Our crews sample lakes and slow rivers from hired boats, which is slow and puts people on bad water.
We want a small unmanned surface vessel, 1.2 m class, that takes water samples and logs water quality by itself.

1. We will buy 60 a year, as a mid-priced product. The maker is a small plastics and boat-fitting workshop. It can't pay for hardened steel moulds, and its two fitters can't spend days of skilled handwork on any piece.
2. It runs by radio or by waypoints, with control and live video to 2 km.
3. It takes two 1 L samples from about 0.5 m depth, each within 60 s, through a line flushed first.
4. It uses our bottles (94 mm diameter, 186 mm tall), our rod antennas (560 mm long, N plug 5/8-24) and our sonde (32 mm diameter, 101 mm long, on a connector with an M12 x 1.5 neck). The sonde must come off for cleaning without opening the hull.
5. It carries 15 kg including the samples, such as sonar units and spare batteries.
6. Top speed is 4 m/s. It runs 2 h at survey speed on one charge, at 24 V.
7. Fully loaded, with the sampling gear stowed, it draws no more than 0.2 m.
8. Swamped, it still floats with its whole payload. It rights itself from a 60 degree heel.
9. Empty it weighs 16 kg. Two people lift it, one on each side, and each lifting point takes 300 N upward or sideways.
10. With the antennas off it fits a van bay 1,350 mm long, 680 mm wide and 450 mm high.
11. The camera looks 80 degrees to either side and 50 degrees up, at banks and bridges.
12. The propellers are guarded, and a person beside the boat can stop them by hand.

## Design

**Thirty-three kilograms in 0.2 m of water**

I start with what floats. The boat at about 18 kg and 15 kg of payload need 33 L under the waterline. For knocks on a slipway or in a short wave I take 5 g on everything that is strapped or screwed in.

A catamaran could carry this. Two hulls 160 mm wide, filled to about 0.65 of their box, would draw some 135 mm. But each hull needs its own hatch, power leads must cross between them, and one flooded hull rolls the boat over. A plain flat monohull has one dry room and would draw about 70 mm, but the 106 mm ducts hung below it would take every grounding. So I choose an M-section: a central keel body with a tunnel on each side, roofed 124 mm above the keel. The ducts hang in the tunnels and end 15 mm above the keel line. I estimate 0.16 m of draught with the full load.

Hull and deck are 2.4 mm ASA sheet, formed over simple tools, trimmed on the router and glued at a flat flange. One millimetre of carbon laminate would weigh about 1.5 kg/m2 against 2.6, but it costs the handwork that the brief rules out. Plywood bulkheads, floors and stringers, laser-cut with tabs and slots, stiffen the sheet. The well, pump hood and dome are formed too. Twenty-one kinds of small piece are sintered in PA12, because no mould pays at this volume.

The bow and the keel under the hold floor are sealed as one air tank of about 14 L. Six foam blocks add 5.2 L, and the boat's own material about 13.7 L. That makes 32.9 L against 33.3 kg, so the margin is the payload's own volume.

**Where 15 kg goes**

The battery (220 x 115 x 80 mm) is strapped low in the keel. Ahead of it, under the sampling well, two aluminium sleds carry 5 kg each. They go down through the 290 x 190 mm hatch, hook together and slide forward on nylon rails. A plywood shelf above the battery takes up to 5 kg, of which 3 kg are left once the samples count. One big bay under the hatch would be simpler, but it would put the load high and aft, and the boat already trims by the stern.

The hatch lid presses a 3 mm bead 3.1 mm into an 8 mm sponge gasket, 39 %. The coaming is aluminium, so that the latch's pull doesn't twist it.

**Thrust without a shaft seal**

An inboard motor needs a seal that wears. I use flooded, potted outrunners, which turn 90 mm propellers directly. They stand 300 mm apart and steer by difference in thrust, so there is no rudder. At 4,200 rpm a pitch of 90 mm advances 6.3 m/s, which leaves 37 % slip at 4 m/s. I estimate 0.72 N m each there, against 0.8 rated and 1.2 peak, and 65 N from the pair against about 60 N of resistance.

Held still, each gives about 110 N. On roughly 67 mm2 of grooved graphite flange that is 1.6 MPa, washed by water. The same thrust acts 56 mm below the roof, 6.2 N m, and pulls about 130 N in each of the two aft M4 bolts. An aluminium plate inside spreads this over the roof. Wet nylon loosens its grip on the bushes, so a lug at a flat keeps each from turning. The guard comes off with three screws, and then the propeller with three more.

The motor's four arms alone would leave a gap 24 mm wide ahead of the blades, and a single ring on the guard's spokes would leave gaps of 13 mm aft, so fingers could get in. Two thin rings on the arms, stiffened by four ribs, close the duct's mouth to gaps under 8 mm, 20 mm ahead of the blades. Three rings on the spokes leave at most 5.4 mm, 10 mm behind them. For an adult's fingers ISO 13857 asks for the same 20 and 10 mm at such slots.

**A litre from half a metre**

A fixed tube would break the draught limit, and a hose on a winch tangles. I swing a 10 mm stainless tube down from the port tunnel. Its strainer slots lie 478 to 498 mm from a pivot that is about 12 mm under the waterline of the empty, trimmed boat. The tube weighs 0.106 kg with its centre 0.24 m out, so it asks 0.25 N m, and the strainer brings that to 0.28. Latching it in its clip takes about 1.2 N m. The servo is rated at 1.6 and gives way at 3.2 N m, which puts 55 MPa in the tube, so a snag turns the servo back before the tube bends. At 4 m/s the drag would be near 12 N m, so the arm is lowered only with the boat at rest.

A submerged pump would need a flow meter. A peristaltic pump meters by its turns: the hose sweeps 7.5 mL a turn, less what the three rollers squeeze out, about 6.7 mL. At 300 rpm that is 2 L/min, or 150 turns and 30 s a bottle. Pumping against 1 bar takes 0.11 N m of the motor's 0.6, and the rest is for squeezing the hose. Two normally closed valves fill the bottles, and a normally open one flushes overboard.

Pump, valves and bottles sit in an open ABS well, so no hose enters the dry hull. The well's floor is 26 mm above the loaded waterline and drains through two 24 mm scuppers, which also carry the suction and flush hoses and the arm's lead.

**Camera, handles and wiring**

Two micro servos turn the camera under a polycarbonate dome. Even if all 35 g that turn stood 20 mm off the pan axis, 5 g would ask only 0.034 N m of 0.09. The acetal antenna bases must bear a careless hand, 20 N at the rod's tip.

A 300 N sideways pull acts 61 mm above the flange. With the hand close to one end, that bracket takes about 200 N and tips about its foot's edge, 20 mm from the bolts: 200 x 61 / 20 = 610 N over two M6 bolts. A 4 mm aluminium strip under the flange spreads that.

The heavy current passes a 60 A fuse, main switch and contactor; most of its units lie to starboard, and the control board and autopilot to port. The deck's stop button opens the contactor. The battery, radios, servos, valves, motors and speed controllers are bought.

**Building and opening it**

Frames, scuppers and most of the foam go into the open hull and the thrusters under it, then come the electrical trays and the well. The deck is fitted out separately and glued on last, before handles and edge trim. The pump unit drops into the well afterwards. With shelf and battery out, both trays slide inboard and lift through the hatch.

**Against the brief**

- Volume and labour: met in kind; no hardened moulds and no laminating. Price: not costed.
- Radio, waypoints, video and logging: the units are there, and both radios are rated for 2 km; to be tested.
- Samples: two bottles, 33 s each with lowering, which leaves 27 s for flushing; to be tested. Depth: met, 490 to 510 mm at the slots when empty and trimmed, deeper when loaded.
- Bottles, antennas and sonde: met. The rack's holes are 97 mm wide for the 94 mm bottles, the antenna sockets are 5/8-24, and the sonde's M12 connector sits in a 32.3 mm bore. Once a set screw is loosened, the sonde pulls off from below.
- 15 kg: met in weight, missed in room for spare batteries. The three places hold 6.1 L, so 13 kg beside the samples means 2.1 kg/L, and packs like the boat's own have only 1.5, and that pack itself, 220 mm long, fits none of the three. Question to the buyer before release: is room for at most 9 kg of smaller packs enough, or must the places grow to 8.7 L and take the boat's own pack, in a bigger and heavier hull?
- 4 m/s: to be tested. Without the drag of the guards' rings, which may take the 5 N in hand, I estimate 4.1, but 3.7 if resistance is at the top of my range. If it falls short, it needs stronger motors.
- 2 h: to be tested. At 5 A a thruster and 0.7 A for the rest it uses 21.4 of 22 Ah, which is thin: 3 % more current in the thrusters takes the rest, and the guards' rings may cost that much. An ageing pack loses more than that, so a bigger one has to be chosen before release. At top speed it lasts well under an hour.
- Draught: not shown yet. I estimate 0.16 m amidships, but at the empty boat's 3 degrees of trim the keel's aft end would lie 0.18 m deep, close to the limit of 0.2, so the loaded trim has to be worked out.
- Swamped floating and righting (estimated to about 80 degrees): to be tested. The samples add 2 L to the 32.9 L; if that proves too thin, more foam must go in.
- 16 kg: missed. It comes to 17.8 kg, plus 0.5 kg of cables and hoses. The buyer has to choose before release: 18.3 kg, about 9 kg for each lifter, or 2.3 kg out of shell and frames, in carbon laminate and with the handwork that the brief rules out. Around the satellite receiver and the modem it would have to be glass fibre, because carbon shields them.
- 300 N at each handle: to be tested; only the bolts' pull is worked out here.
- Van bay: met, 1,200 x 600 x 400 mm.
- Camera: met, 90 degrees to each side and 60 up.
- Hand stop: met. The button, 145 mm in from the port edge and 455 mm from the starboard one, is within an arm's reach and cuts the thrusters' current. Guards: met, no gap at either end of a duct lets an adult's finger reach the blades, but a child's thinner one may. The buyer has to say whether children can come near; if they can, the guards need more rings, with narrower gaps. The rings take some thrust, so top speed and the 2 h have to be tested with the guards on.

The model has the smaller payload places and the ASA shell, which the buyer's answers may change.

Four more weaknesses stay open. Empty, the boat trims about 3 degrees by the stern, so the sleds are filled first. On land it leans about 6 degrees onto its keel and one duct. The hatch seal depends on the right soft grade of sponge, which a hose test has to settle. Weed can clog the guards' narrow gaps, which costs thrust until someone clears them with the boat switched off. A run through weed must show whether it still gets home; if not, the rings need wider gaps, farther from the blades.

design.py (build123d, millimetres) builds the pieces and their assembly, and ends with product, the parts list, where each made piece names the folder of its shop programs. Its other words: bodies: what moves as one, the first standing still; joins: how the copies of a body hold; joints: a tree, each at 0 in the pose drawn; holds_by: the pair that keeps a setting, or hand, or load; stops: copies that meet at the end of a range; loops: pins that close a linkage; cables: drawn only; order: each copy with the way it comes from, and how far; show: about six seconds of the product at work; slings: cloth or cord fast to two bodies; bends: pressed aside as the other moves; yearly: how many are made in a year; spec: the ratings, loads, sizes and flows of such a product; drives: what moves each axis; tools: tool points with their payload; balances: it walks, flies, swims or balances. Part 1 of 5:

FILE: design.py
"""Water-sampling survey boat, 1.2 m: an M-section monohull with two thrusters, two 1 L bottles and a camera dome.

x runs forward from the stern, y to port, z up from the keel.
"""

import functools
import math

from build123d import *


# ---- Shell. A line is (aft x, fore x, half breadth, fullness aft, fullness forward, height, dip along the shoulder, lift at the stem).
LENGTH, BEAM = 1200, 600
SEAM, DECK, ROOF = 165, 283, 124  # heights of the glued flange, the deck's top and the tunnels' roof
WALL = 2.4
UNDER_DECK, ON_ROOF = DECK - WALL, ROOF + WALL
MIDBODY = (270, 500)  # the sections are alike between these stations
SHOULDER_X = (40, 120, 300, 700)  # the side shoulders grow and fade between these stations
STEM_X = (860, 1150)
STERN_STEPS, BOW_STEPS = 6, 8
RAIL_W, RAIL_H, RAIL_LIP = 17, 13, 5
RIM = (RAIL_LIP, LENGTH - RAIL_LIP, BEAM / 2 - RAIL_LIP, 2.8, 1.93)
HULL_LINES = [
    (32, 1168, 262, 2.9, 1.92, SEAM - WALL, 0, 0),
    (41, 1157, 254, 2.9, 1.92, SEAM - WALL, 0, 0),
    (46, 1146, 246, 3, 1.92, ROOF, 19, 26),
    (58, 1140, 215, 3.1, 2.05, ROOF, 19, 20),
    (66, 1134, 204, 3.1, 2.05, ROOF, 0, 15),  # tunnel
    (74, 1128, 191, 3.1, 2.05, ROOF, 0, 11),
    (128, 1122, 122, 2.2, 2.3, ROOF, 0, 7),
    (140, 1114, 108, 2.2, 2.3, ROOF, 0, 0),
    (150, 1045, 104, 2.6, 2.1, 70, 0, 0),
    (190, 850, 36, 2.4, 1.8, 0, 0, 0),
    (225, 720, 20, 2.4, 1.8, 0, 0, 0)]
DECK_LINES = [
    (40, 1179, 249, 3.1, 1.92, SEAM + WALL, 0, 0),
    (52, 1173, 237, 3.4, 1.92, SEAM + WALL, 0, 0),
    (72, 1166, 211, 4.2, 2.02, 176, 0, 0),
    (79, 1086, 202, 4.6, 2.25, 240, 0, 0),
    (86, 1024, 197, 4.6, 2.35, DECK, 0, 0),
    (114, 984, 177, 5, 2.5, DECK, 0, 0)]
RAIL_GAP = 2  # between a rail's end and a handle bracket

# ---- Frames and buoyancy
PLY, FLOOR_PLY, GLUE_LINE, SLOT_PLAY, TAB = 4, 5, 0.2, 0.2, 24
MAIN_X, FORE_X = 466, 854  # aft faces of the bulkheads
MAIN_HALF, FORE_HALF = 238, 211
FLOOR_Z, FLOOR_AFT, FLOOR_HALF, FLOOR_FRAMES = 66, 196, 62, (290, 370)
FLOOR_TOP = FLOOR_Z + FLOOR_PLY
HOLD_DOOR, SOCKET_Z = (156, 85), 250  # the vent and the sockets stand high on the well's aft wall
TRUNK_Y, TRUNK_Z = 124, 248  # the camera's leads run forward along this line, to a gland in the fore bulkhead
LIMBER = (0, 5, 20)  # y, z, diameter: bilge water runs through to the bung
# Epoxy fillets seal the fore bulkhead, the hold's floor and the main bulkhead's foot: bow and keel are one air tank, with its own vent and bung.
MAIN_HOLES, FORE_LIMBER = [(-142, 238, 50)], (0, 16, 24)
MAIN_WINDOWS = [(0, 156, 96, 52), (0, SOCKET_Z, 128, 32), (148, 234, 66, 60)]  # y, z, width, height: a hand reaches switch, sockets and stop button
STRINGER_Y, STRINGER_LOW, STRINGER_TAB = 59, 156, 16
SIDE_FOAM, SIDE_FOAM_AT = (128, 66, 112), (639, 151)  # the tank and these six blocks keep a swamped boat afloat with its whole payload
QUARTER_FOAM, QUARTER_FOAM_AT = (215, 66, 65), (248, 143)
BOW_FOAM, BOW_FOAM_AT = (148, 50, 98), (778, 139)  # the port one stands on the intake's doubler
BUNG_X, BUNG_D, BUNG_HEAD, BUNG_BOSS, BUNG_SEAL, BUNG_WAY = (268, 500), 12, 22, (36, 10), (16, 2), (4, 5)  # flush in the keel, for bilge and tank; the boss's cross hole and its height
DOUBLER_T, BEAM_HALF, BEAM_FORE = 12, 178, 534  # ABS doublers inside the shell spread the fittings' loads; their inserts are blind, so no screw hole leaks
INSERT_L, INSERT_HOLE_L = 6, 8

# ---- Payload: two sleds in the keel and a shelf under the hatch take 5 kg each. The 15 kg include the samples; the sleds are filled first, for trim
# With shelf and battery out, each sled is lowered through the hatch with its load strapped on; the second hooks into the first, and both slide under the well.
SLED, SLED_AFT, SLED_HOLES = (193, 148, 2), 438.5, (50, 80, 64)  # it takes a box of 180 x 135 x 78; diameter and pitches of its lightening holes
SLED_EAR, SLED_EAR_Y, SLED_BEND, SLED_EDGE = (24, 24), 40, 2, 6  # the ears are its grip, and hold the battery against its chock
DOVETAIL, DOVETAIL_PLAY = (26, 44, 17), 0.25  # root, tip, length
SLED_RAIL, SLED_LIP, SLED_PLAY, SLED_LEAD = (310, 8, 8), (4, 2), 0.4, (14, 1.5)  # the lips' reach and the lower one's height; length and flare of the lead-in
SLED_Z, SLED_STRAPS, LASHING_Y = FLOOR_TOP + SLED_LIP[1], (58, 138), 68
SHELF_X, SHELF_HALF, SHELF_Z, SHELF_STRAPS = (166, 428), 76, 194, (265, 370)  # it takes a box of 190 x 150 x 80; its nose lies in a slot of the main bulkhead
SHELF_FRAME_X, SHELF_FRAME_HALF, SHELF_FRAME_T, BEVEL_LAND, SHELF_CLEAT, SHELF_SCREW_Y = 184, 95, 12, 1.5, (16, 112, 12), 48
SHELF_SCREWS = [(SHELF_FRAME_X - SHELF_CLEAT[0] / 2, side * SHELF_SCREW_Y) for side in (-1, 1)]

# ---- Handles
HANDLE_X, HANDLE_SPAN, HANDLE_Y = 440, 298, 271
BRACKET_FOOT, BRACKET_TOP, BRACKET_H, BRACKET_WALL = (42, 40), (24, 29), 81, 3
SLEEVE, SLEEVE_END, SOCKET_END = (28, 38), 50, 24
BAR, BAR_R, BAR_WALL, BAR_Z = (20, 28), 9, 2, 61
BAR_LENGTH = HANDLE_SPAN - 2 * SOCKET_END
HANDLE_BOLTS = (-10, 10)
BACKING, BACKING_X = 4, (215, 640)  # an aluminium strip under the flange spreads a sideways pull along the side

# ---- Hatch
HATCH_X, HATCH, HATCH_R = 302, (290, 190), 10
COAMING, COAMING_H = 16, 8  # of aluminium, so the latch's pull doesn't twist it
GASKET_T, LID_BEAD, BEAD_BITE = 8, (10, 13), 3.1  # soft sponge covers the coaming; a bead of the lid sinks into it with 110 N, and the lid's bow in the sun takes back 1
COAMING_SCREWS = [(a * x, b * y) for x, y in ((152, 84), (50, 102)) for a in (-1, 1) for b in (-1, 1)]  # within the bead
LID, LID_R, LID_T, LID_Z, SKIRT = (346, 246), 20, 15, 289, 5
LID_LAND, LID_PANEL, LID_RIB, LID_PLAY, POCKET_R = 10.5, 11, 5, 3, 9  # depths of the coaming's groove and of the pockets; the ribs hang lower than the skirt
LID_UNDER, BEAD_Z = LID_Z - LID_RIB, DECK + COAMING_H + GASKET_T - BEAD_BITE - LID_Z
LID_POCKETS = [(-134, -34, 52, 72), (-134, -34, -72, -52), (-24, 134, -72, 72)]  # x0, x1, y0, y1
THUMB_TAB, LID_STUD_X, LID_STUD_HOLE = (14, 28), -179, 10  # a knurled stud stands on the tab
LATCH_X, RECESS_D, RECESS_DEPTH = -87, 90, 8
LATCH_D, LATCH_FLATS, LATCH_FLANGE, LATCH_GRIP, WING = 22, 20, (30, 2), 26, (37, 12, 8)  # quarter-turn latch for the standard 22 x 20 double-D hole; its wing's reach, width and height
SPINDLE_D, SPINDLE_SQUARE, CAM, CAM_NOSE = 12, 8, (42, 18, 4), (4, 3)
KEEPER_X, KEEPER_HALF, KEEPER_FOOT, KEEPER_RAMP = (-162, -112), 34, 6, [(-30, 7.5), (-15, 3), (2, 0)]  # y and rise: the ramp starts above the 6 that the gasket lifts the lid
KEEPER_SCREWS = [(COAMING_SCREWS[0][0], side * 22) for side in (-1, 1)]
HINGE_X, HINGE_Y, HINGE_W, HINGE_FOOT, LUG_W, LUG_REACH = 484, 70, 34, (54, 5), 14, 7
HINGE_PIN, HINGE_EYE, PIN_GROOVE = (4, 37), 4.1, (3.2, 0.65, 34.5)  # the groove's diameter, width and distance from the head
HINGE_Z, LID_OPEN = LID_Z + LID_T / 2, 105
HINGE_SCREWS = (-22, 22)
STAY, STAY_X, STAY_DROP, STAY_PILOT = (14, 1.2), 80, 68, 12  # a webbing stay holds the open lid
STAY_FOOT_X, STAY_Y = COAMING_SCREWS[0]  # it shares that screw
CUTTER_R = 3  # inside corners of routed pieces

# ---- Antennas; the socket is an N connector, 5/8-24
MAST_X, MAST_Y, MAST_H = 502, 149, 115
MAST_FLANGE, MAST_FLANGE_T, MAST_PCD = 54, 9, 45
MAST_PROFILE = [(15, MAST_FLANGE_T), (15, 16), (18.5, 58), (18.5, 78), (17.5, MAST_H - 1)]
MAST_SOCKET, MAST_SOCKET_DEPTH = 22.4, 24
FERRULE_RING, FERRULE_GROOVE = (21.5, 2), (25.2, 4, 6.7)  # this O-ring keeps rain from the socket; its groove's diameter and depths
N_THREAD, N_PITCH, N_DEPTH, N_FLANGE, COAX_HOLE = 15.875, 25.4 / 24, 12, 2, 15
N_FLAT, N_PLAY, N_WEB, N_NUT, MAST_BORE = 5.7, 0.1, 6, (19.5, 4), 21  # the socket's flat sits in a D-hole, and its nut is tightened from below
FERRULE_D, FERRULE_L, ROD_D, ROD_L, ROD_CAP, ROD_SEAT = 22, 60, 17, 497, (19, 25), 25
MAST_SEAL, SEAL_GROOVE = (26, 2), (2.7, 1.55)  # O-ring under the base; width and depth of a groove for its cord

# ---- Camera dome
DOME_X, DOME_BODY, DOME_BORE = 913, 108, 98
DOME_FLANGE, DOME_PCD, DOME_CORNER = 136, 128, 5
DOME_BASE_H, DOME_FOOT_T, DOME_HEAD_T = 57, 12, 16
DOME_R, DOME_SKIRT, DOME_WALL = 51.5, 6, 2.85
DOME_SEAL = (115, 2)  # O-rings under the base and under the dome
DOME_RING, DOME_CABLE_HOLE = (140, 104), (888, 14)
PAN_X, PAN_Z = 931, DECK + 17  # the pan axis, and the seat of its servo
PAN_SCREWS = [(-21, -12), (10.5, 12)]
TILT_SERVO_Z, TILT_SERVO_Y, TILT_Z = 23.3, -5.8, 67  # above the pan servo's seat
CRANK_R, CRANK_ANGLE = 10, 25  # crank, link and camera form a parallelogram
CRANK_PIN = (-CRANK_R * math.cos(math.radians(CRANK_ANGLE)), CRANK_R * math.sin(math.radians(CRANK_ANGLE)))
LINK_T, CAMERA_W, CHEEK_T, YOKE_WALL = 2, 19, 3, 6
SHOULDER_D, SHOULDER_HOLE, PIVOT_L, LINK_PIN_L = 3, 3.2, 3.5, 2.5  # the camera and its link turn on M2 shoulder screws
# Servos: case length, width, length over ears, ear hole pitches, ear hole, above and below the ears, axis from the end, collar, its height
MICRO_SERVO = (22.8, 12.2, 32.3, 27.8, 0, 2.3, 6.8, 15.9, 6.1, 11.6, 4)
INTAKE_SERVO = (40.4, 20, 54.5, 49.5, 10, 4.4, 10, 26.7, 10.1, 13, 1.6)
EAR_T, SPLINE_D, SPLINE_BORE, SPLINE_SEAT, SPLINE_TOP = 2.5, 4.8, 4.72, 2.5, 13.8  # the micro servos' 21-tooth spline bites into its bore

# ---- Sampling well, bottles and pump box
WELL_AFT, WELL_FORE, WELL_W, WELL_R, WELL_FLOOR = 508, 840, 224, 20, 186
WELL_X, WELL_L = (WELL_AFT + WELL_FORE) / 2, WELL_FORE - WELL_AFT
WELL_WALL, WELL_RIM_WALL, WELL_DRAFT, WELL_FLANGE = 2.4, 2.6, 3, 12  # the sheet thins least near the rim
WELL_UNDER = WELL_FLOOR - WELL_WALL
SWITCH_AT, CHARGE_Y, VENT_Y, SERVO_SOCKET_Y = (540, -8), -48, -12, 62
SCUPPER_X, SCUPPER_Y, SCUPPER_BORE, SCUPPER_D = 545, (83, 134), 24, 31  # two trunks drain the well into the tunnels and carry the hoses, so none enters the hull
SCUPPER_FLANGE, SCUPPER_R, SCUPPER_RING = (52, 36, 11), 8, (26, 1.5)  # each end is bedded in sealant, and a steel ring with four screws clamps the skin to it
SCUPPER_BOLTS = [(a * 19, b * 11) for a in (-1, 1) for b in (-1, 1)]
STOP_AT, STOP_D, STOP_COLLAR, STOP_HEAD, STOP_RISE, STOP_DEEP, STOP_TRAVEL = (556, 155), 16, (20, 5), (30, 14), 27, 28, 4  # on the port deck
BOTTLE_X, BOTTLE_Y, BOTTLE_D, BOTTLE_H, BOTTLE_NECK = 787, 54, 94, 186, 56
CAP_D, CAP_H, CAP_PORT_Z = 63, 22, 7
RACK_Z, RACK_T, RACK_AFT, RACK_PLAY, GRIP_T, GRIP_BITE = 245, 3, 746, 1.5, 10, 2.5  # a sponge collar on the rack holds each bottle with about 50 N
HOOD_X, HOOD, HOOD_TOP, HOOD_WALL, HOOD_DRAFT = 654, (164, 208), 314, 1.9, 3  # its room at the foot
HOOD_RIM, HOOD_SLOT, HOOD_SCREWS = 2.5, 12, [(564, -55), (564, 55), (744, 0)]
PUMP_POSTS, POST_D, POST_H, PLATE_T = [(620, -91), (620, 91), (722, -70), (722, 70)], 16, 10, 2
PLATE_Z = WELL_FLOOR + POST_H + PLATE_T

# ---- Peristaltic pump and valves: 6.7 mL a turn, 2 L/min at 300 rpm; a sample is 150 turns, counted once water reaches the manifold
PUMP_AT = (684, 18, 252)
TRACK_R, PUMP_WALL, PUMP_BACK, PUMP_DEPTH, PUMP_TAIL, GEAR_SEAT = 42, 5, 4, 27, 50, 22.05
PUMP_HOSE, PUMP_HOSE_BORE, HOSE_PLANE, HOSE_LEG = 9.6, 6.4, 15.5, 68
HOSE_R = TRACK_R - PUMP_HOSE / 2
ROLLER_D, ROLLER_L, ROLLER_PIN, ROLLERS = 18, 14, (5, 20), 3
ROLLER_BEARING, ROLLER_SEAT, PIN_SEAT = (5, 11, 5), 10.94, 4.92  # 685; the housing and its cover shut the pins in
ROLLER_R = TRACK_R - 0.8 * (PUMP_HOSE - PUMP_HOSE_BORE) - ROLLER_D / 2  # the hose's two walls are squeezed by a fifth
GUIDE_R, GUIDE_W = 37.6, 15  # lands on housing and cover keep the flattened hose, 13.3 wide, under the rollers
JOINER_FLANGE, FORK_WALL = (14, 2), 1.5  # a fork holds the inlet against the rollers' drag
MOTOR_L = 108
COVER_T, COVER_SCREWS = 3, [(33, 33), (33, -33), (-46.5, 18), (-46.5, -18)]
PUMP_FEET, GEAR_PCD, GEAR_SHAFT, GEAR_FLAT, ROTOR_HUB_D, ROTOR_SCREW_Z = (-35, 15), 28, 8, 3, 24, 12
SUCTION_Y, FLUSH_SLOT_Y = PUMP_AT[1] + HOSE_PLANE, -78
MANIFOLD_X, MANIFOLD, MANIFOLD_Y = 597.5, (25, 30), (-74, 74)
GALLERY_Z, MANIFOLD_SCREWS = PUMP_AT[2] - HOSE_R, (-28, 28)
PORT_D, PORT_PITCH, PORT_CORE, PORT_DEPTH = 9.728, 0.907, 8.8, 7  # G1/8; 2 bar push on a fitting with 15 N, and its thread bears 1500
FILL_Y, FLUSH_Y, SENSOR_Y, SENSOR_H, VALVE_D, VALVE_L, BARB_L = 55, -25, 0, 16, 28, 46, 15

# ---- Intake arm: it reaches 0.5 m under the water line
PIVOT = (745, 166, 100)
ARM_TUBE, ARM_WALL, ARM_LENGTH, ARM_SEAT = 10, 1, 470, 5
HUB_D, HUB_W, STUB_D, STUB_L, HUB_WAY = 26, 14, 10, 16, 5  # the swivel block alone carries the arm
STUB_RING, STUB_GROOVE = (7.5, 1.5), (7.6, 10.5, 2.1)  # O-ring; its groove's diameter, distance from the hub and width
# The servo drives the arm without slip, so its potentiometer always reads the arm's angle; a snag turns it back at 3.2 N m, a quarter of what bends the tube.
COUPLER_L, TONGUE, TONGUE_PLAY, COUPLER_GAP = 15, (8, 4), 0.1, 0.5  # Oldham coupler between the tongues of horn and hub: the servo needn't be in line with the swivel, and puts no side load on it
SWIVEL, SWIVEL_Y, SWIVEL_PORT_Y, SWIVEL_BORE, SWIVEL_DEPTH = (40, 25, 36), 7.5, 25, 10.05, 20
SWIVEL_SCREWS, SWIVEL_SINK = [(-14, 13), (14, 13), (14, 27)], (8, 4.5)  # the heads are sunk, so the block is a skid on land
INTAKE_SERVO_Y, INTAKE_BASE_T, INTAKE_WALL = -35, 4, 8
INTAKE_BASE, INTAKE_BOLTS = (-39, 46, -49, -7), [(x, y) for x in (-32, 39) for y in (-43, -13)]
CLIP_X, CLIP_W, CLIP_T, CLIP_GAP, CLIP_FOOT = 330, 20, 1.6, 7.8, 36  # it holds the stowed arm with 0.8 N m, and its weight asks 0.28; latching takes 1.2 in all
STRAINER_D, STRAINER_L, STRAINER_SOCKET = 18, 42, 12
HOSE_CLIPS = [(640, 184), (640, 130)]  # under the tunnel's roof, for the suction hose and the servo's lead

# ---- Probe holder
PROBE_X, HOLDER_D, HOLDER_FLANGE, HOLDER_BORE = 98, 40, (52, 10), 32.3
HOLDER_SEAT, HOLDER_TOP, HOLDER_SCREW_Z = 26, 36, -5
HOLDER_PITCH, HOLDER_RUN_OUT, HOLDER_NUT = 1.5, 2.25, (46, 7)  # its neck is M40; it is bedded in sealant, and a nut clamps it to the hull
WET_SOCKET = (17, 5, 10, 10)  # hexagon and nose, each across and long: the sonde pulls off it, and the hull stays shut; its ring contacts mate at any angle
SONDE_D, SONDE_L, SONDE_SPIGOT, SENSOR_L = 32, 68, (29, 8), 16  # 32 of its body and its whole guard stand out of the holder, for a hand to grip
SONDE_GUARD_L, SONDE_PORTS = 33, (12, 19)  # the guard screws off for cleaning and calibration; diameter and depth of its ports

# ---- Thrusters: heights are along the axis, forward of the duct's middle
THRUSTER_X, THRUSTER_Y, THRUSTER_Z = 150, 150, 68
DUCT_R, DUCT_OUT, DUCT_L, SPOKES = 46, 53, 44, 6
GRILLE_RIM, GRILLE_PCD, GRILLE_BOSS = (3.6, 3), 101, (7, 13)  # the guard comes off aft with three screws, and then the propeller
GUARD_RING, MOUTH_RINGS, TAIL_RINGS = (1.6, 0.6), [(29.7, 15), (38.3, 15)], [(28.2, -33), (34.6, -30.2), (41, -27.4)]  # thickness at middle and edges; radius and height: they keep fingers from the blades
PAD, PAD_BOLTS, PAD_BOSS = (32, 36), [(a * 8, b * 10) for a in (-1, 1) for b in (-1, 1)], 8
SEAL_T, SEAL_SET = 1.5, 1.2  # the gasket on the pad, as cut and as the bosses let it be squeezed
THRUST_PLATE = (-26, 98, 44, 3)  # aft end, fore end, width, thickness: it spreads the thrust over the roof
COOLING_PAD = (44, 68)  # on its fore end the video transmitter sits in thermal paste; plate and wetted roof carry off 0.4 W/K
POD_D, BASE_Z, NOSE_TIP, TAIL_Z = 44, (5, 17), 50, (-34, -58)
ARM_FOOT, ARM_FOOT_R, ARM_SCREW_Z, ARM_SCREW_R = 10, 48, 14, 50.6
TUBE_D, BUSH, BUSH_FLANGE, BUSH_SEAT = 12, (6.06, 8.03, 6), (12, 1.5), 8  # two graphite bushes in 8 H7; hub and collar shut them in
BUSH_FLAT, BUSH_LUG, BUSH_LUG_PLAY = 4.5, 1, 0.25  # a lug at each flange's flat keeps the bush from turning when the wet nylon lets go of it
THRUST_WASHER, FLUSH_HOLE = (6.1, 14, 1), 4  # graphite on ceramic bears the thrust, washed by the water that passes the hub
STATOR_D, STATOR_Z, BELL_D, BELL_BORE, BELL_Z = 33, (-19, 4), 40, 37, (-25, 3.5)
ROTOR_BACK, ROTOR_PCD, SHAFT_D, SHAFT_END, SHAFT_FLAT = -28, 26, 6, 27, (2.5, 19)
END_PLAY, COLLAR = 0.1, (12, 8)
PROP_R, PROP_PITCH, PROP_Z, BLADES = 45, 90, -8, 3  # pitched for the top speed of 4 m/s
BLADE_SECTIONS = [(18, 25, 4.4), (27, 32, 3.4), (36, 34, 2.8), (46, 22, 2.2)]  # radius, chord, thickness
NOSE_SCREW_R, MOTOR_LEAD_R, MOTOR_GLAND_X = 16, 14.5, THRUSTER_X + 42

# ---- Battery, power plate and electronics
BATTERY, BATTERY_X, STRAPS, STRAP = (220, 115, 80), 328, (262, 400), (25, 1.5)
BATTERY_TOP = FLOOR_TOP + BATTERY[2]
BATTERY_PLUG, BATTERY_PLUG_AT, BATTERY_KEY, CHARGE_PLUG_X = (24, 36, 16), (234, -20), (16, 28, 12), 426
CHOCK, CHOCK_PLAY = (20, 74, 12), 0.5
TRAY_X, TRAY_Y, TRAY_T = (250, 450), (76, 198), 2  # with the battery out, each tray slides inboard from under its hooks and lifts through the hatch
BEARER_X, BEARER_W, BEARER_H, HOOK, TRAY_SCREW_Y = (257, 443), 14, 12, (6, 3), 84
TRAY_Z = ON_ROOF + BEARER_H + TRAY_T
LUG_T, COVER_SEAM = 3, 8  # the screw lugs of the bought units, and the height at which the covers of their terminals part
ESC, ESC_AT, ESC_PITCH = (70, 34, 18), [(315, -178), (315, -138)], 80
FUSE_BLOCK, FUSE_BLOCK_AT, FUSE_BLOCK_PITCH = (64, 36, 30), (424, -155), 74
CONTACTOR, CONTACTOR_AT, CONTACTOR_PITCH = (44, 36, 36), (381, -155), 54
FUSE, FUSE_AT, FUSE_PITCH = (56, 22, 22), (305, -97), 66
SHUNT, SHUNT_AT, SHUNT_PITCH = (44, 22, 22), (381, -97), 54
CONVERTER, CONVERTER_AT, CONVERTER_PITCH = (60, 32, 18), (385, 96), 70
AUTOPILOT, AUTOPILOT_AT = (44, 52, 16), (300, 165)
MODEM, MODEM_AT = (54, 38, 14), (400, -145)  # under the deck, 110 above the water and clear of metal
RADIO, RADIO_Y, RADIO_Z = (30, 46, 12), -88, 240
VIDEO, VIDEO_AT, VIDEO_PITCH = (46, 30, 12), (THRUSTER_X + THRUST_PLATE[1] - COOLING_PAD[0] / 2, THRUSTER_Y), 56
VIDEO_Z, VIDEO_STUDS = ON_ROOF + THRUST_PLATE[3], [(VIDEO_AT[0], VIDEO_AT[1] + end * VIDEO_PITCH / 2) for end in (-1, 1)]
GNSS_D, GNSS_H, GNSS_AT = 50, 14, (385, 150)  # its compass is 200 from the power leads
BLADE_FUSE, BOARD_FUSE_AT, CHARGE_FUSE_AT = (30, 16, 14), (-135, 178), (-75, 186)
LANE, LANE_CLIPS = (456.5, 209), (-40, 40)  # x and z of the leads that cross the boat, clear of the battery's way out
BILGE, BILGE_AT = (14, 20, 8), (30, 38)
BOARD, BOARD_AT, BOARD_HOLE_IN, BOARD_POST, GUARD_POST, GUARD_T = (100, 70, 1.6), (335, 120), 4, 10, 50, 2
BOARD_HOLES = [(x, y) for x in (BOARD_HOLE_IN, BOARD[0] - BOARD_HOLE_IN) for y in (BOARD_HOLE_IN, BOARD[1] - BOARD_HOLE_IN)]
BOARD_TOP = TRAY_Z + BOARD_POST + BOARD[2]
PLUGS = {"supply": (17, 7), "converter": (34, 7), "pump": (49, 7), "sampler": (73, 7), "stop": (93, 22), "video": (93, 42),
         "probe": (18, 63), "autopilot": (34, 63), "bilge": (47.5, 63), "intake": (59, 63), "pan": (72, 63), "tilt": (85, 63), "modem": (7, 45)}

# ---- Standard parts: head diameter and height by thread
BUTTON_HEADS, CAP_HEADS, PAN_HEADS = {3: (5.7, 1.65), 4: (7.6, 2.2), 6: (10.5, 3.3)}, {3: (5.5, 3), 4: (7, 4)}, {2: (4, 1.6), 2.2: (4.2, 1.8), 2.9: (5.5, 2.4), 3.5: (6.6, 2.9)}
PILOT, CLEAR = {2: 1.6, 2.2: 1.8, 2.9: 2.4, 3.5: 2.8}, {2: 2.2, 2.9: 3.2, 3: 3.4, 3.5: 4, 4: 4.5, 6: 6.6}
BEND = 3.55  # the bending radius of a cable or hose, in diameters
THROUGH = 0.4  # play of a threaded neck in its panel
LOW = (Align.CENTER, Align.CENTER, Align.MIN)
UP, DOWN, FORE, AFT, PORT, STARBOARD = (0, 0, 1), (0, 0, -1), (1, 0, 0), (-1, 0, 0), (0, 1, 0), (0, -1, 0)
SIDES = (-1, 1)  # starboard, port


# ================================================================ features


def turned(*profile, mode=Mode.ADD):
    """Revolves (radius, z) corners about z."""
    with BuildSketch(Plane.XZ) as half:
        Polygon(*profile, align=None)
    revolve(half.sketch, axis=Axis.Z, mode=mode)


def block(x0, x1, y0, y1, z0, z1, mode=Mode.ADD):
    with Locations((min(x0, x1), min(y0, y1), min(z0, z1))):
        Box(abs(x1 - x0), abs(y1 - y0), abs(z1 - z0), align=Align.MIN, mode=mode)


def post(at, along, d, length, mode=Mode.ADD):
    with Locations(Plane(at, z_dir=along)):
        Cylinder(d / 2, length, align=LOW, mode=mode)


def bore(at, along, d, depth, point=False, lead=0):
    """A hole from a point on the surface; it may end in a drill's point, and begin with a lead-in."""
    post(at, along, d, depth, Mode.SUBTRACT)
    if point:
        with Locations(Plane(at, z_dir=along).offset(depth)):
            Cone(d / 2, 0, 0.3 * d, align=LOW, mode=Mode.SUBTRACT)
    if lead:
        with Locations(Plane(at, z_dir=along)):
            Cone(d / 2 + lead, d / 2, lead, align=LOW, mode=Mode.SUBTRACT)


def seal_groove(ring, z):
    """A groove in the face at z for an O-ring (bore, cord)."""
    width, depth = SEAL_GROOVE
    with BuildSketch(Plane.XY.offset(z)) as groove:
        Circle((sum(ring) + width) / 2)
        Circle((sum(ring) - width) / 2, mode=Mode.SUBTRACT)
    extrude(groove.sketch, amount=depth, both=True, mode=Mode.SUBTRACT)


def insert_hole(at, along, d):
    """A blind hole for a heat-set insert with that thread."""
    bore(at, along, d + 1, INSERT_HOLE_L, point=True)


def hexagon(across, z, height, mode=Mode.ADD):
    with BuildSketch(Plane.XY.offset(z)) as outline:
        RegularPolygon(across / 2, 6, major_radius=False)
    extrude(outline.sketch, amount=height, mode=mode)


def circle_of(pcd, count, start=0):
    return [(pcd / 2 * math.cos(a), pcd / 2 * math.sin(a)) for k in range(count) for a in [math.radians(start + 360 * k / count)]]


def facing(at, way):
    """The place of a fastener or fitting whose z axis points that way."""
    return Plane(at, z_dir=way).location


# ================================================================ hull and deck


def eased(x, start, end):
    t = min(max((x - start) / (end - start), 0), 1)
    return t * t * (3 - 2 * t)


def offsets(aft, fore, half, stern, bow, z, dip=0, lift=0):
    """The points of one line, round the stern from starboard, then round the bow from port."""
    def end(fullness, steps):
        turns = [math.pi * (k / steps - 1) / 2 for k in range(2 * steps + 1)]
        return [(math.cos(t) / r, math.sin(t) / r) for t in turns for r in [(abs(math.cos(t)) ** fullness + abs(math.sin(t)) ** fullness) ** (1 / fullness)]]
    plan = [(MIDBODY[0] + (aft - MIDBODY[0]) * c, half * s) for c, s in end(stern, STERN_STEPS)] + [(MIDBODY[1] + (fore - MIDBODY[1]) * c, -half * s) for c, s in end(bow, BOW_STEPS)]
    return [Vector(x, y, z - dip * (eased(x, *SHOULDER_X[:2]) - eased(x, *SHOULDER_X[2:])) + lift * max((x - STEM_X[0]) / (STEM_X[1] - STEM_X[0]), 0) ** 2) for x, y in plan]


def sheer(points):
    """Stern curve, port side, bow curve and starboard side through a line's points."""
    stern, bow = points[:2 * STERN_STEPS + 1], points[2 * STERN_STEPS + 1:]
    port, starboard = (bow[0] - stern[-1]).normalized(), (stern[0] - bow[-1]).normalized()
    def curve(p, first, last):
        return Edge.make_spline(p, [first * (p[1] - p[0]).length, last * (p[-1] - p[-2]).length], parameters=list(range(len(p))), scale=False)
    return [curve(stern, starboard, port), Edge.make_line(stern[-1], bow[0]), curve(bow, port, starboard), Edge.make_line(bow[-1], stern[0])]


def faired(lines, depth, steps=4):
    """Bands of sections that round off each line between its neighbours, set off square to the surface by depth."""
    net, bands = [offsets(*line) for line in lines], []
    for k in range(1, len(net) - 1):
        first = net[0] if k == 1 else [(p + q) / 2 for p, q in zip(net[k - 1], net[k])]
        last = net[-1] if k == len(net) - 2 else [(p + q) / 2 for p, q in zip(net[k], net[k + 1])]
        bands.append([])
        for t in (j / steps for j in range(steps + 1)):
            row = [a * (1 - t) ** 2 + b * (2 * t * (1 - t)) + c * t * t for a, b, c in zip(first, net[k], last)]
            across = [(b - a) * (1 - t) + (c - b) * t for a, b, c in zip(first, net[k], last)]
            along = [row[(i + 1) % len(row)] - row[i - 1] for i in range(len(row))]
            for i in (2 * STERN_STEPS, -1):
                along[i] = along[i + 1] = row[i + 1] - row[i]
            bands[-1].append(Wire(sheer([p + u.cross(v).normalized() * depth for p, u, v in zip(row, along, across)])))
    return bands


def skin(lines, depth):
    """The lofted faces of a moulding at that depth, and the edge where they meet its flange."""
    bands = faired(lines, depth)
    return [face for band in bands for face in Shell.make_loft(band).faces()] + [Face(bands[-1][-1])], bands[0][0]


def moulding(lines, depth):
    """A shell of even wall with its flat flange."""
    faces, rims = [], []
    for level in (0, depth):
        body, mouth = skin(lines, level)
        rims.append(Wire(sheer(offsets(*RIM, lines[0][5] - level))))
        faces += [*body, Face(rims[-1], [mouth])]
    return Solid(Shell(faces + Shell.make_loft(rims, ruled=True).faces())).fix()


@functools.cache
def room(upper):
    """The space inside the deck or the hull, less a glue line."""
    faces, mouth = skin(DECK_LINES, WALL + GLUE_LINE) if upper else skin(HULL_LINES, -WALL - GLUE_LINE)
    return Solid(Shell(faces + [Face(mouth)])).fix()


def station(x, upper):
    """The room's section at x, laid flat with y across and z up."""
    cut = room(upper) & Face.make_rect(2 * BEAM, 2 * BEAM, Plane.YZ.offset(x))
    return Plane.YZ.offset(x).to_local_coords(cut.faces()[0])


HANDLE_FEET = [(HANDLE_X + end * HANDLE_SPAN / 2, side * HANDLE_Y) for side in SIDES for end in (-1, 1)]
FLANGE_HOLES = [(x + dx, y, CLEAR[6]) for x, y in HANDLE_FEET for dx in HANDLE_BOLTS]
THRUSTER_BOLTS = [(THRUSTER_X + dx, side * THRUSTER_Y + dy) for side in SIDES for dy, dx in PAD_BOLTS]
ROOF_GLANDS = [(MOTOR_GLAND_X, side * THRUSTER_Y) for side in SIDES]
INTAKE_SCREWS = [(PIVOT[0] + x, PIVOT[1] + y) for x, y in INTAKE_BOLTS + SWIVEL_SCREWS]
SCUPPER_HEADS, SCUPPER_FEET = ([(SCUPPER_X + dx, side * y + dy) for side in SIDES for dx, dy in SCUPPER_BOLTS] for y in SCUPPER_Y)
ROOF_HOLES = ([(x, y, CLEAR[4]) for x, y in THRUSTER_BOLTS + INTAKE_SCREWS + SCUPPER_FEET] + [(x, y, 12 + THROUGH) for x, y in ROOF_GLANDS]
              + [(SCUPPER_X, side * SCUPPER_Y[1], SCUPPER_BORE) for side in SIDES] + [(PROBE_X, 0, HOLDER_D + THROUGH)])
KEEL_HOLES = [(x, 0, BUNG_HEAD + THROUGH) for x in BUNG_X]
MAST_SCREWS = [(MAST_X + x, side * MAST_Y + y) for side in SIDES for x, y in circle_of(MAST_PCD, 4, 45)]
DOME_SCREWS = [(DOME_X + x, y) for x, y in circle_of(DOME_PCD, 6, 30)]  # the foot's screws lie under the dome's, whose holes let the key through
HINGE_FEET = [(HINGE_X, side * HINGE_Y + y) for side in SIDES for y in HINGE_SCREWS]
DECK_HOLES = ([(HATCH_X + x, y, CLEAR[4]) for x, y in COAMING_SCREWS + KEEPER_SCREWS] + [(PAN_X + x, y, CLEAR[2.9]) for x, y in PAN_SCREWS]
              + [(x, y, CLEAR[3]) for x, y in MAST_SCREWS + HINGE_FEET] + [(x, y, CLEAR[4]) for x, y in DOME_SCREWS]
              + [(MAST_X, side * MAST_Y, COAX_HOLE) for side in SIDES] + [(DOME_CABLE_HOLE[0], 0, DOME_CABLE_HOLE[1]), (*STOP_AT, STOP_D + THROUGH)])


def holes_at(z, holes):
    """Upright holes (x, y, diameter) through a wall at that height."""
    with BuildSketch(Plane.XY.offset(z)) as pattern:
        for x, y, d in holes:
            with Locations((x, y)):
                Circle(d / 2)
    extrude(pattern.sketch, amount=6, both=True, mode=Mode.SUBTRACT)


def deck_openings():
    with BuildSketch() as openings:
        with Locations((HATCH_X, 0)):
            RectangleRounded(*HATCH, HATCH_R)
        with Locations((WELL_X, 0)):
            RectangleRounded(WELL_L, WELL_W, WELL_R)
    return openings.sketch


def make_hull():
    with BuildPart() as hull:
        add(moulding(HULL_LINES, -WALL))
        holes_at(SEAM, FLANGE_HOLES)
        holes_at(ROOF, ROOF_HOLES)
        holes_at(0, KEEL_HOLES)
    return hull.part


def make_deck():
    with BuildPart() as deck:
        add(moulding(DECK_LINES, WALL))
        holes_at(SEAM, FLANGE_HOLES)
        holes_at(DECK, DECK_HOLES)
        extrude(Pos(0, 0, DECK) * deck_openings(), amount=6, both=True, mode=Mode.SUBTRACT)
    return deck.part


def rail(start, end, port_only=False):
    """The edge trim between two stations; the flange's middle is z = 0."""
    span = Pos((start + end) / 2, BEAM / 2 * port_only) * Box(end - start, BEAM * (2 - port_only), RAIL_H)
    path = Wire((Wire(sheer(offsets(*RIM, 0))) & span).edges())
    foot, way = path @ 0, path % 0
    out = way.cross(Vector(UP)) * math.copysign(1, way.cross(Vector(UP)).Y * foot.Y)
    with BuildPart() as trim:
        with BuildSketch(Plane(foot, x_dir=out, z_dir=way)):
            with Locations((RAIL_LIP - RAIL_W / 2, 0)):
                RectangleRounded(RAIL_W, RAIL_H, RAIL_H / 4)
            Rectangle(RAIL_W, 2 * WALL, align=(Align.MAX, Align.CENTER), mode=Mode.SUBTRACT)
        sweep(path=path)
    return trim.part


RAIL_CUT = BRACKET_FOOT[0] / 2 + RAIL_GAP


def make_bow_rail():
    return rail(HANDLE_X + HANDLE_SPAN / 2 + RAIL_CUT, LENGTH)


def make_stern_rail():
    return rail(0, HANDLE_X - HANDLE_SPAN / 2 - RAIL_CUT)


def make_side_rail():
    return rail(HANDLE_X - HANDLE_SPAN / 2 + RAIL_CUT, HANDLE_X + HANDLE_SPAN / 2 - RAIL_CUT, port_only=True)


# ================================================================ frames

STRINGER_TAB_Z = (STRINGER_LOW + WELL_UNDER) / 2
FORE_HOLES = [FORE_LIMBER] + [(side * TRUNK_Y, TRUNK_Z, 12 + THROUGH) for side in SIDES]  # the limber lies inside the tank; vent and gland


def bulkhead(x, half, holes, main):
    lower, upper = station(x, False), station(x, True)
    with BuildPart() as plate:
        with BuildSketch():
            add(lower)
            Rectangle(BEAM, 2 * (SEAM - GLUE_LINE / 2), mode=Mode.INTERSECT)
            add(upper)
            Rectangle(2 * half, 2 * BEAM, mode=Mode.INTERSECT)
            for y, z, d in holes:
                with Locations((y, z)):
                    Circle(d / 2, mode=Mode.SUBTRACT)
            with Locations([(side * STRINGER_Y, STRINGER_TAB_Z) for side in SIDES]):
                Rectangle(PLY + SLOT_PLAY, STRINGER_TAB + SLOT_PLAY, mode=Mode.SUBTRACT)
            if main:
                with Locations((0, FLOOR_Z + FLOOR_PLY / 2), (0, SHELF_Z + FLOOR_PLY / 2)):
                    Rectangle(2 * TAB + SLOT_PLAY, FLOOR_PLY + SLOT_PLAY, mode=Mode.SUBTRACT)
                with Locations((0, FLOOR_TOP + HOLD_DOOR[1] / 2)):
                    RectangleRounded(*HOLD_DOOR, 2, mode=Mode.SUBTRACT)
                for y, z, width, height in MAIN_WINDOWS:
                    with Locations((y, z)):
                        RectangleRounded(width, height, 12, mode=Mode.SUBTRACT)
            else:
                chord = math.sqrt(DOME_RING[0] ** 2 - 4 * (DOME_X - x) ** 2)
                with Locations((0, UNDER_DECK)):
                    Rectangle(chord + 2 * GLUE_LINE, 2 * (DOUBLER_T + GLUE_LINE), mode=Mode.SUBTRACT)  # the dome's ring is glued in here
        extrude(amount=PLY, dir=UP)
    return plate.part


def make_main_bulkhead():
    return bulkhead(MAIN_X + PLY, MAIN_HALF, MAIN_HOLES, main=True)


def make_fore_bulkhead():
    return bulkhead(FORE_X + PLY, FORE_HALF, FORE_HOLES, main=False)


def make_floor_frame():
    outline = station(FLOOR_FRAMES[0], False)
    with BuildPart() as frame:
        with BuildSketch():
            add(outline)
            Rectangle(BEAM, 2 * FLOOR_Z, mode=Mode.INTERSECT)
            with Locations((0, FLOOR_Z)):
                Rectangle(2 * TAB, 2 * FLOOR_PLY - 1)
            with Locations(LIMBER[:2]):
                Circle(LIMBER[2] / 2, mode=Mode.SUBTRACT)
        extrude(amount=PLY, dir=UP)
    return frame.part


def make_stringer():
    """It carries the well's floor, with a tab in each bulkhead."""
    with BuildPart() as stringer:
        with BuildSketch():
            with Locations(((MAIN_X + FORE_X + PLY) / 2, STRINGER_TAB_Z)):
                Rectangle(FORE_X - MAIN_X - PLY, WELL_UNDER - STRINGER_LOW)
                Rectangle(FORE_X - MAIN_X + PLY, STRINGER_TAB)
        extrude(amount=PLY)
    return stringer.part


def make_battery_floor():
    with BuildPart() as floor:
        with BuildSketch():
            with Locations(((FLOOR_AFT + MAIN_X) / 2, 0)):
                RectangleRounded(MAIN_X - FLOOR_AFT, 2 * FLOOR_HALF, 8)
            with Locations((MAIN_X, 0)):
                Rectangle(2 * PLY, 2 * TAB)
            with Locations([(x + PLY / 2, 0) for x in FLOOR_FRAMES]):
                Rectangle(PLY + SLOT_PLAY, 2 * TAB + SLOT_PLAY, mode=Mode.SUBTRACT)
            with Locations([(x, side * (BATTERY[1] / 2 + 5)) for x in STRAPS for side in SIDES]):
                Rectangle(STRAP[0] + 2, 10, mode=Mode.SUBTRACT)
        extrude(amount=FLOOR_PLY)
    return floor.part


def make_hold_floor():
    """Its edges are glued to the keel's sides and to both bulkheads."""
    outline = (room(False) & Face.make_rect(4 * LENGTH, 2 * BEAM, Plane.XY.offset(FLOOR_Z))).faces()[0]
    with BuildPart() as floor:
        with BuildSketch():
            add(Pos(0, 0, -FLOOR_Z) * outline)
            with Locations(((MAIN_X + PLY + FORE_X) / 2, 0)):
                Rectangle(FORE_X - MAIN_X - PLY, BEAM, mode=Mode.INTERSECT)
        extrude(amount=FLOOR_PLY, dir=UP)
    return floor.part


def strap_notches(places):
    with BuildSketch() as notches:
        with Locations([(x, side * (LASHING_Y + 10)) for x in places for side in SIDES]):
            RectangleRounded(STRAP[0] + 5, 20, 2)
    return notches.sketch


def dovetail(x, play=0):
    root, tip, length = DOVETAIL
    with BuildSketch() as tongue:
        Polygon((x, -root / 2), (x + length, -tip / 2), (x + length, tip / 2), (x, root / 2), align=None)
        fillet(tongue.vertices().group_by(Axis.X)[-1], 1.5)
        if play:
            offset(amount=play)
    return tongue.sketch


def sled_plan():
    """The flat of a sled, without its ears."""
    (length, width, _), (d, along, across) = SLED, SLED_HOLES
    with BuildSketch() as plan:
        with Locations(((SLED_EDGE + length) / 2, 0)):
            RectangleRounded(length - SLED_EDGE, width, 6)
        add(dovetail(length))
        add(dovetail(0, DOVETAIL_PLAY), mode=Mode.SUBTRACT)
        add(strap_notches(SLED_STRAPS), mode=Mode.SUBTRACT)
        with Locations((sum(SLED_STRAPS) / 2, 0)):
            with GridLocations(along, across, 2, 2):
                Circle(d / 2, mode=Mode.SUBTRACT)
    return plan.sketch


def make_payload_sled():
    """The aft face of its ears is x = 0."""
    thick, (width, height) = SLED[2], SLED_EAR
    with BuildPart() as sled:
        extrude(sled_plan(), amount=thick, dir=UP)
        for side in SIDES:
            with BuildSketch(Plane.XZ.offset(side * SLED_EAR_Y)) as ear:
                Polygon((0, 0), (SLED_EDGE, 0), (SLED_EDGE, thick), (thick, thick), (thick, height), (0, height), align=None)
                fillet(ear.vertices().sort_by_distance((0, 0, 0))[0], SLED_BEND + thick)
                fillet(ear.vertices().sort_by_distance((thick, thick, 0))[0], SLED_BEND)
            extrude(amount=width / 2, both=True)
    return sled.part


def make_sled_rail():
    """The port one. Its groove holds the sleds' edge down, and flares at both ends."""
    (length, width, height), (reach, lip), (lead, flare) = SLED_RAIL, SLED_LIP, SLED_LEAD
    edge, groove = SLED[1] / 2, SLED[2] + SLED_PLAY
    with BuildPart() as guide:
        block(-length / 2, length / 2, edge - reach, edge - reach + width, 0, height)
        block(-length / 2, length / 2, 0, edge + SLED_PLAY, lip, lip + groove, Mode.SUBTRACT)
        for end in (-1, 1):
            for x, more in ((length / 2 - lead, 0), (length / 2, flare)):
                with BuildSketch(Plane.YZ.offset(end * x)):
                    with Locations((edge - reach, lip + groove / 2)):
                        Rectangle(2 * (reach + SLED_PLAY + more), groove + 2 * more)
            loft(mode=Mode.SUBTRACT)
    return guide.part


def make_payload_shelf():
    aft, fore = SHELF_X
    with BuildPart() as shelf:
        with BuildSketch() as plan:
            with Locations(((aft + fore) / 2, 0)):
                Rectangle(fore - aft, 2 * SHELF_HALF)
            with Locations(((fore + MAIN_X + PLY + 6) / 2, 0)):
                Rectangle(MAIN_X + PLY + 6 - fore, 2 * TAB - SLOT_PLAY)
            fillet(plan.vertices(), 6)
            add(strap_notches(SHELF_STRAPS), mode=Mode.SUBTRACT)
            with Locations(SHELF_SCREWS):
                Circle(CLEAR[4] / 2, mode=Mode.SUBTRACT)
        extrude(amount=FLOOR_PLY)
    return shelf.part


def make_shelf_frame():
    """It stands in the keel against the battery's floor, bevelled to the skin. It carries the shelf's aft end, and holds its load fore and aft."""
    keel, inside = station(SHELF_FRAME_X, False).bounding_box().min.Y, Plane.YZ.offset(SHELF_FRAME_X).location.inverse() * room(False)
    bevel = SHELF_FRAME_T - BEVEL_LAND
    with BuildPart() as frame:
        add(inside)
        split(bisect_by=Plane.XY.offset(bevel), keep=Keep.BOTTOM)
        with BuildSketch(Plane.XY.offset(bevel)):
            add(station(SHELF_FRAME_X + bevel, False))
        extrude(amount=BEVEL_LAND, dir=UP)
        block(-SHELF_FRAME_HALF, SHELF_FRAME_HALF, ON_ROOF + 1, SHELF_Z, 0, SHELF_FRAME_T)
        with BuildSketch():
            Polygon(*[(side * y, z) for side in SIDES for y, z in ((SHELF_FRAME_HALF, 0), (SHELF_FRAME_HALF, ON_ROOF), (SHELF_HALF, SHELF_Z))[::side]], align=None)
            with Locations((0, ROOF)):
                RectangleRounded(110, 76, 20, mode=Mode.SUBTRACT)
            SlotCenterPoint((0, 0), (0, keel), LIMBER[2], mode=Mode.SUBTRACT)
        extrude(amount=SHELF_FRAME_T, dir=UP, mode=Mode.INTERSECT)
    return frame.part


def make_shelf_cleat():
    with BuildPart() as cleat:
        Box(*SHELF_CLEAT, align=LOW)
        for side in SIDES:
            insert_hole((0, side * SHELF_SCREW_Y, SHELF_CLEAT[2]), DOWN, 4)
    return cleat.part


def make_block(size):
    """Foam, or a battery chock."""
    with BuildPart() as sawn:
        Box(*size, align=LOW)
    return sawn.part

def make_bearer():
    """A tray slides under its hook, and takes one screw at the inboard end."""
    (reach, wall), edge, gap = HOOK, TRAY_Y[1] + 0.3, BEARER_H + TRAY_T + 0.2
    with BuildPart() as bearer:
        with BuildSketch(Plane.YZ):
            Polygon((TRAY_Y[0] + 1, 0), (edge + wall, 0), (edge + wall, gap + wall), (edge - reach, gap + wall), (edge - reach, gap + 1), (edge - reach + 2, gap), (edge, gap), (edge, BEARER_H),
                    (TRAY_Y[0] + 2, BEARER_H), (TRAY_Y[0] + 1, BEARER_H - 1), align=None)
        extrude(amount=BEARER_W / 2, both=True)
        bore((0, TRAY_SCREW_Y, BEARER_H), DOWN, PILOT[3.5], BEARER_H)
    return bearer.part


def make_bung_boss():
    """It is glued on the keel's floor; the bilge runs out through its cross hole."""
    (d, height), (way, z) = BUNG_BOSS, BUNG_WAY
    with BuildPart() as boss:
        Cylinder(d / 2, height, align=LOW)
        bore((0, 0, 0), UP, BUNG_D, height)
        bore((-d / 2, 0, z), FORE, way, d)
        seal_groove(BUNG_SEAL, 0)
    return boss.part


def make_deck_beam():
    """It ties the antennas and the hinges to the main bulkhead. Its top is z = DOUBLER_T."""
    aft, flange = MAIN_X + PLY, well_flange(0.5)
    with BuildPart() as beam:
        with BuildSketch() as plan:
            with Locations(((aft + BEAM_FORE) / 2, 0)):
                Rectangle(BEAM_FORE - aft, 2 * BEAM_HALF)
            add(flange, mode=Mode.SUBTRACT)
            fillet([v for v in plan.vertices() if abs(v.Y) > BEAM_HALF - 1 and v.X > MAST_X], 16)
            with Locations([(MAST_X, side * MAST_Y) for side in SIDES]):
                Circle(COAX_HOLE / 2, mode=Mode.SUBTRACT)
        extrude(amount=DOUBLER_T)
        for x, y in MAST_SCREWS + HINGE_FEET:
            insert_hole((x, y, DOUBLER_T), DOWN, 3)
    return beam.part


def make_dome_ring():
    """It keeps the deck flat under the O-ring of the dome's base."""
    flange = well_flange(0.5)
    with BuildPart() as ring:
        with BuildSketch():
            with Locations((DOME_X, 0)):
                Circle(DOME_RING[0] / 2)
                Circle(DOME_RING[1] / 2, mode=Mode.SUBTRACT)
            add(flange, mode=Mode.SUBTRACT)
        extrude(amount=DOUBLER_T)
        for x, y in DOME_SCREWS:
            insert_hole((x, y, DOUBLER_T), DOWN, 4)
    return ring.part


# ================================================================ handles


def make_handle_bracket():
    """The bar leaves toward -x. The post is hollow, with a ribbed boss for each insert."""
    lean = (BRACKET_TOP[0] - BRACKET_FOOT[0]) / 2
    with BuildPart() as bracket:
        with BuildSketch():
            RectangleRounded(*BRACKET_FOOT, 4)
        with BuildSketch(Plane.XY.offset(BRACKET_H)):
            with Locations((lean, 0)):
                RectangleRounded(*BRACKET_TOP, 4)
        loft()
        fillet(bracket.edges().group_by(Axis.Z)[-1], 3)
        with BuildSketch(Plane.YZ.offset(-SLEEVE_END)):
            with Locations((0, BAR_Z)):
                RectangleRounded(*SLEEVE, 7)
        extrude(amount=SLEEVE_END - 12)
        with BuildSketch(Plane.YZ.offset(-SLEEVE_END)):
            with Locations((0, BAR_Z)):
                RectangleRounded(BAR[0] + 0.3, BAR[1] + 0.3, BAR_R + 0.15)
        extrude(amount=SLEEVE_END - SOCKET_END, mode=Mode.SUBTRACT)
        chamfer(bracket.faces().sort_by(Axis.X)[0].edges(), 0.8)
        for z in (0, BRACKET_H - BRACKET_WALL):
            with BuildSketch(Plane.XY.offset(z)):
                with Locations((lean * z / BRACKET_H, 0)):
                    RectangleRounded(*(foot + (top - foot) * z / BRACKET_H - 2 * BRACKET_WALL for foot, top in zip(BRACKET_FOOT, BRACKET_TOP)), 1.5)
        loft(mode=Mode.SUBTRACT)
        block(1 - BRACKET_FOOT[0] / 2, BRACKET_FOOT[0] / 2 - 4, -1.5, 1.5, 0, 14)
        for x in HANDLE_BOLTS:
            post((x, 0, 0), UP, 13, 14)
            block(x - 1.5, x + 1.5, 2 - BRACKET_FOOT[1] / 2, BRACKET_FOOT[1] / 2 - 2, 0, 14)
            bore((x, 0, 0), UP, 7, 14, lead=0.4)  # M6 insert
    return bracket.part


def make_handle_bar():
    with BuildPart() as bar:
        with BuildSketch(Plane.YZ):
            RectangleRounded(*BAR, BAR_R)
            RectangleRounded(BAR[0] - 2 * BAR_WALL, BAR[1] - 2 * BAR_WALL, BAR_R - BAR_WALL, mode=Mode.SUBTRACT)
        extrude(amount=BAR_LENGTH / 2, both=True)
    return bar.part


def make_handle_plate():
    """The port one; it follows the flange, between the hull's side and the rail."""
    inset, (aft, fore) = RAIL_W - RAIL_LIP + 0.5, BACKING_X
    outer, inner = (Face(Wire(sheer(offsets(*line, 0)))) for line in ((RIM[0] + inset, RIM[1] - inset, RIM[2] - inset, *RIM[3:]), HULL_LINES[0][:5]))
    with BuildPart() as plate:
        with BuildSketch():
            add(outer)
            add(inner, mode=Mode.SUBTRACT)
            with Locations((aft, 0)):
                Rectangle(fore - aft, BEAM, align=Align.MIN, mode=Mode.INTERSECT)
        extrude(amount=BACKING, dir=UP)
        holes_at(0, [(x, y, d) for x, y, d in FLANGE_HOLES if y > 0])
    return plate.part


# ================================================================ hatch


def hatch_ring(inner, outer):
    with BuildSketch() as ring:
        RectangleRounded(HATCH[0] + 2 * outer, HATCH[1] + 2 * outer, HATCH_R + outer / 4)
        RectangleRounded(HATCH[0] + 2 * inner, HATCH[1] + 2 * inner, HATCH_R, mode=Mode.SUBTRACT)
    return ring.sketch


def make_coaming():
    with BuildPart() as coaming:
        extrude(hatch_ring(0, COAMING), amount=COAMING_H)
        for x, y in COAMING_SCREWS + KEEPER_SCREWS:
            bore((x, y, 0), UP, 4, COAMING_H)  # M4
    return coaming.part


def make_hatch_gasket():
    with BuildPart() as gasket:
        extrude(hatch_ring(0, COAMING), amount=GASKET_T)
    return gasket.part


def double_d(play=0):
    with BuildSketch() as neck:
        Circle((LATCH_D + play) / 2)
        Rectangle(2 * LATCH_D, LATCH_FLATS + play / 2, mode=Mode.INTERSECT)
    return neck.sketch


def make_lid():
    pin_x = HINGE_X - HATCH_X
    with BuildPart() as lid:
        with BuildSketch() as plan:
            RectangleRounded(*LID, LID_R)
            with Locations((-LID[0] / 2, 0)):
                RectangleRounded(2 * THUMB_TAB[0], THUMB_TAB[1], 5)
            with Locations([(pin_x + LUG_REACH, side * HINGE_Y) for side in SIDES]):
                Rectangle(30, LUG_W, align=(Align.MAX, Align.CENTER))
            fillet([v for v in plan.vertices() if abs(abs(v.X) - LID[0] / 2) < 0.01 and abs(v.Y) < HINGE_Y + LUG_W], CUTTER_R + 0.2)
        extrude(amount=LID_T)
        with BuildSketch():
            RectangleRounded(LID[0] - 2 * SKIRT, LID[1] - 2 * SKIRT, LID_R - SKIRT)
        extrude(amount=LID_LAND, mode=Mode.SUBTRACT)
        extrude(Pos(0, 0, BEAD_Z) * hatch_ring(*LID_BEAD), amount=LID_LAND - BEAD_Z)
        with BuildSketch(Plane.XY.offset(-LID_RIB)):
            RectangleRounded(HATCH[0] - 2 * LID_PLAY, HATCH[1] - 2 * LID_PLAY, HATCH_R)
        extrude(amount=LID_RIB + LID_LAND)
        with BuildSketch(Plane.XY.offset(-LID_RIB)):
            for x0, x1, y0, y1 in LID_POCKETS:
                with Locations(((x0 + x1) / 2, (y0 + y1) / 2)):
                    RectangleRounded(x1 - x0, y1 - y0, POCKET_R)
        extrude(amount=LID_RIB + LID_PANEL, mode=Mode.SUBTRACT)
        bore((STAY_X, STAY_Y, -LID_RIB), UP, PILOT[3.5], STAY_PILOT, point=True)
        bore((LATCH_X, 0, LID_T), DOWN, RECESS_D, RECESS_DEPTH)
        extrude(Pos(LATCH_X, 0) * double_d(THROUGH), amount=LID_T, both=True, mode=Mode.SUBTRACT)
        bore((LID_STUD_X, 0, LID_T), DOWN, 4, LID_STUD_HOLE, point=True)  # M3 insert
        for side in SIDES:
            bore((pin_x, side * HINGE_Y - LUG_W / 2, LID_T / 2), PORT, HINGE_EYE, LUG_W)
    return lid.part


def make_lid_stay():
    """It hangs in a bight from the hatch's aft edge to a rib of the lid."""
    width, thick = STAY
    aft, fore, deck, lid = STAY_FOOT_X + 12, STAY_X - 9, UNDER_DECK - thick / 2, LID_UNDER - thick / 2
    with BuildPart() as stay:
        with BuildSketch(Plane.XZ):
            with BuildLine():
                FilletPolyline((STAY_FOOT_X - 7, deck), (aft, deck), (aft, deck - STAY_DROP), (fore, deck - STAY_DROP), (fore, lid), (STAY_X + 7, lid), radius=3)
                offset(amount=thick / 2)
            make_face()
        extrude(amount=width / 2, both=True)
        for x, z in ((STAY_FOOT_X, UNDER_DECK), (STAY_X, LID_UNDER)):
            bore((x, 0, z), DOWN, CLEAR[4], thick)
    return stay.part


def make_hinge_block():
    """Its origin is on the pin."""
    foot, (length, thick) = DECK - HINGE_Z, HINGE_FOOT
    with BuildPart() as hinge:
        with BuildSketch(Plane.XZ):
            Circle(7)
            Polygon((-7, 0), (-7, foot), (17, foot), (17, -3), (11, -1), (4.9, 4.9), align=None)
        extrude(amount=HINGE_W / 2, both=True)
        block(-8, 11, -LUG_W / 2 - 2, LUG_W / 2 + 2, foot + 1.6, 12, Mode.SUBTRACT)  # the lug's room; the wall ahead of it ties the ears
        for side in SIDES:
            post((0, side * (LUG_W / 2 + 0.4), 0), (0, side, 0), 10, 4)
            block(-7, 17, side * HINGE_W / 2, side * length / 2, foot, foot + thick)
        bore((0, -HINGE_W / 2, 0), PORT, HINGE_EYE, HINGE_W, lead=0.4)
        for y in HINGE_SCREWS:
            bore((0, y, foot), UP, CLEAR[3], thick)
    return hinge.part


def make_hinge_pin():
    (d, length), (root, width, start) = HINGE_PIN, PIN_GROOVE
    r = d / 2
    with BuildPart() as pin:
        turned((0, -1), (r + 1, -1), (r + 1, 0), (r, 0), (r, start), (root / 2, start), (root / 2, start + width), (r, start + width), (r, length - 0.5), (r - 0.5, length), (0, length))
    return pin.part


def make_e_clip():
    with BuildPart() as clip:
        with BuildSketch():
            Circle(3.5)
            Circle(PIN_GROOVE[0] / 2, mode=Mode.SUBTRACT)
            Rectangle(4, 2.7, align=(Align.MIN, Align.CENTER), mode=Mode.SUBTRACT)
        extrude(amount=0.6)
    return clip.part


def make_latch_body():
    """Its origin is on the recess's floor. The cam's nose runs in a quarter of its end, and stops shut and open."""
    width, height = CAM_NOSE
    with BuildPart() as body:
        Cylinder(LATCH_FLANGE[0] / 2, LATCH_FLANGE[1], align=LOW)
        extrude(double_d(), amount=0.1 - LATCH_GRIP)
        bore((0, 0, -LATCH_GRIP), UP, SPINDLE_D + 0.1, 2 * LATCH_GRIP)
        block(-LATCH_D, width / 2, -LATCH_D, width / 2, -LATCH_GRIP, height + 0.2 - LATCH_GRIP, Mode.SUBTRACT)
    return body.part
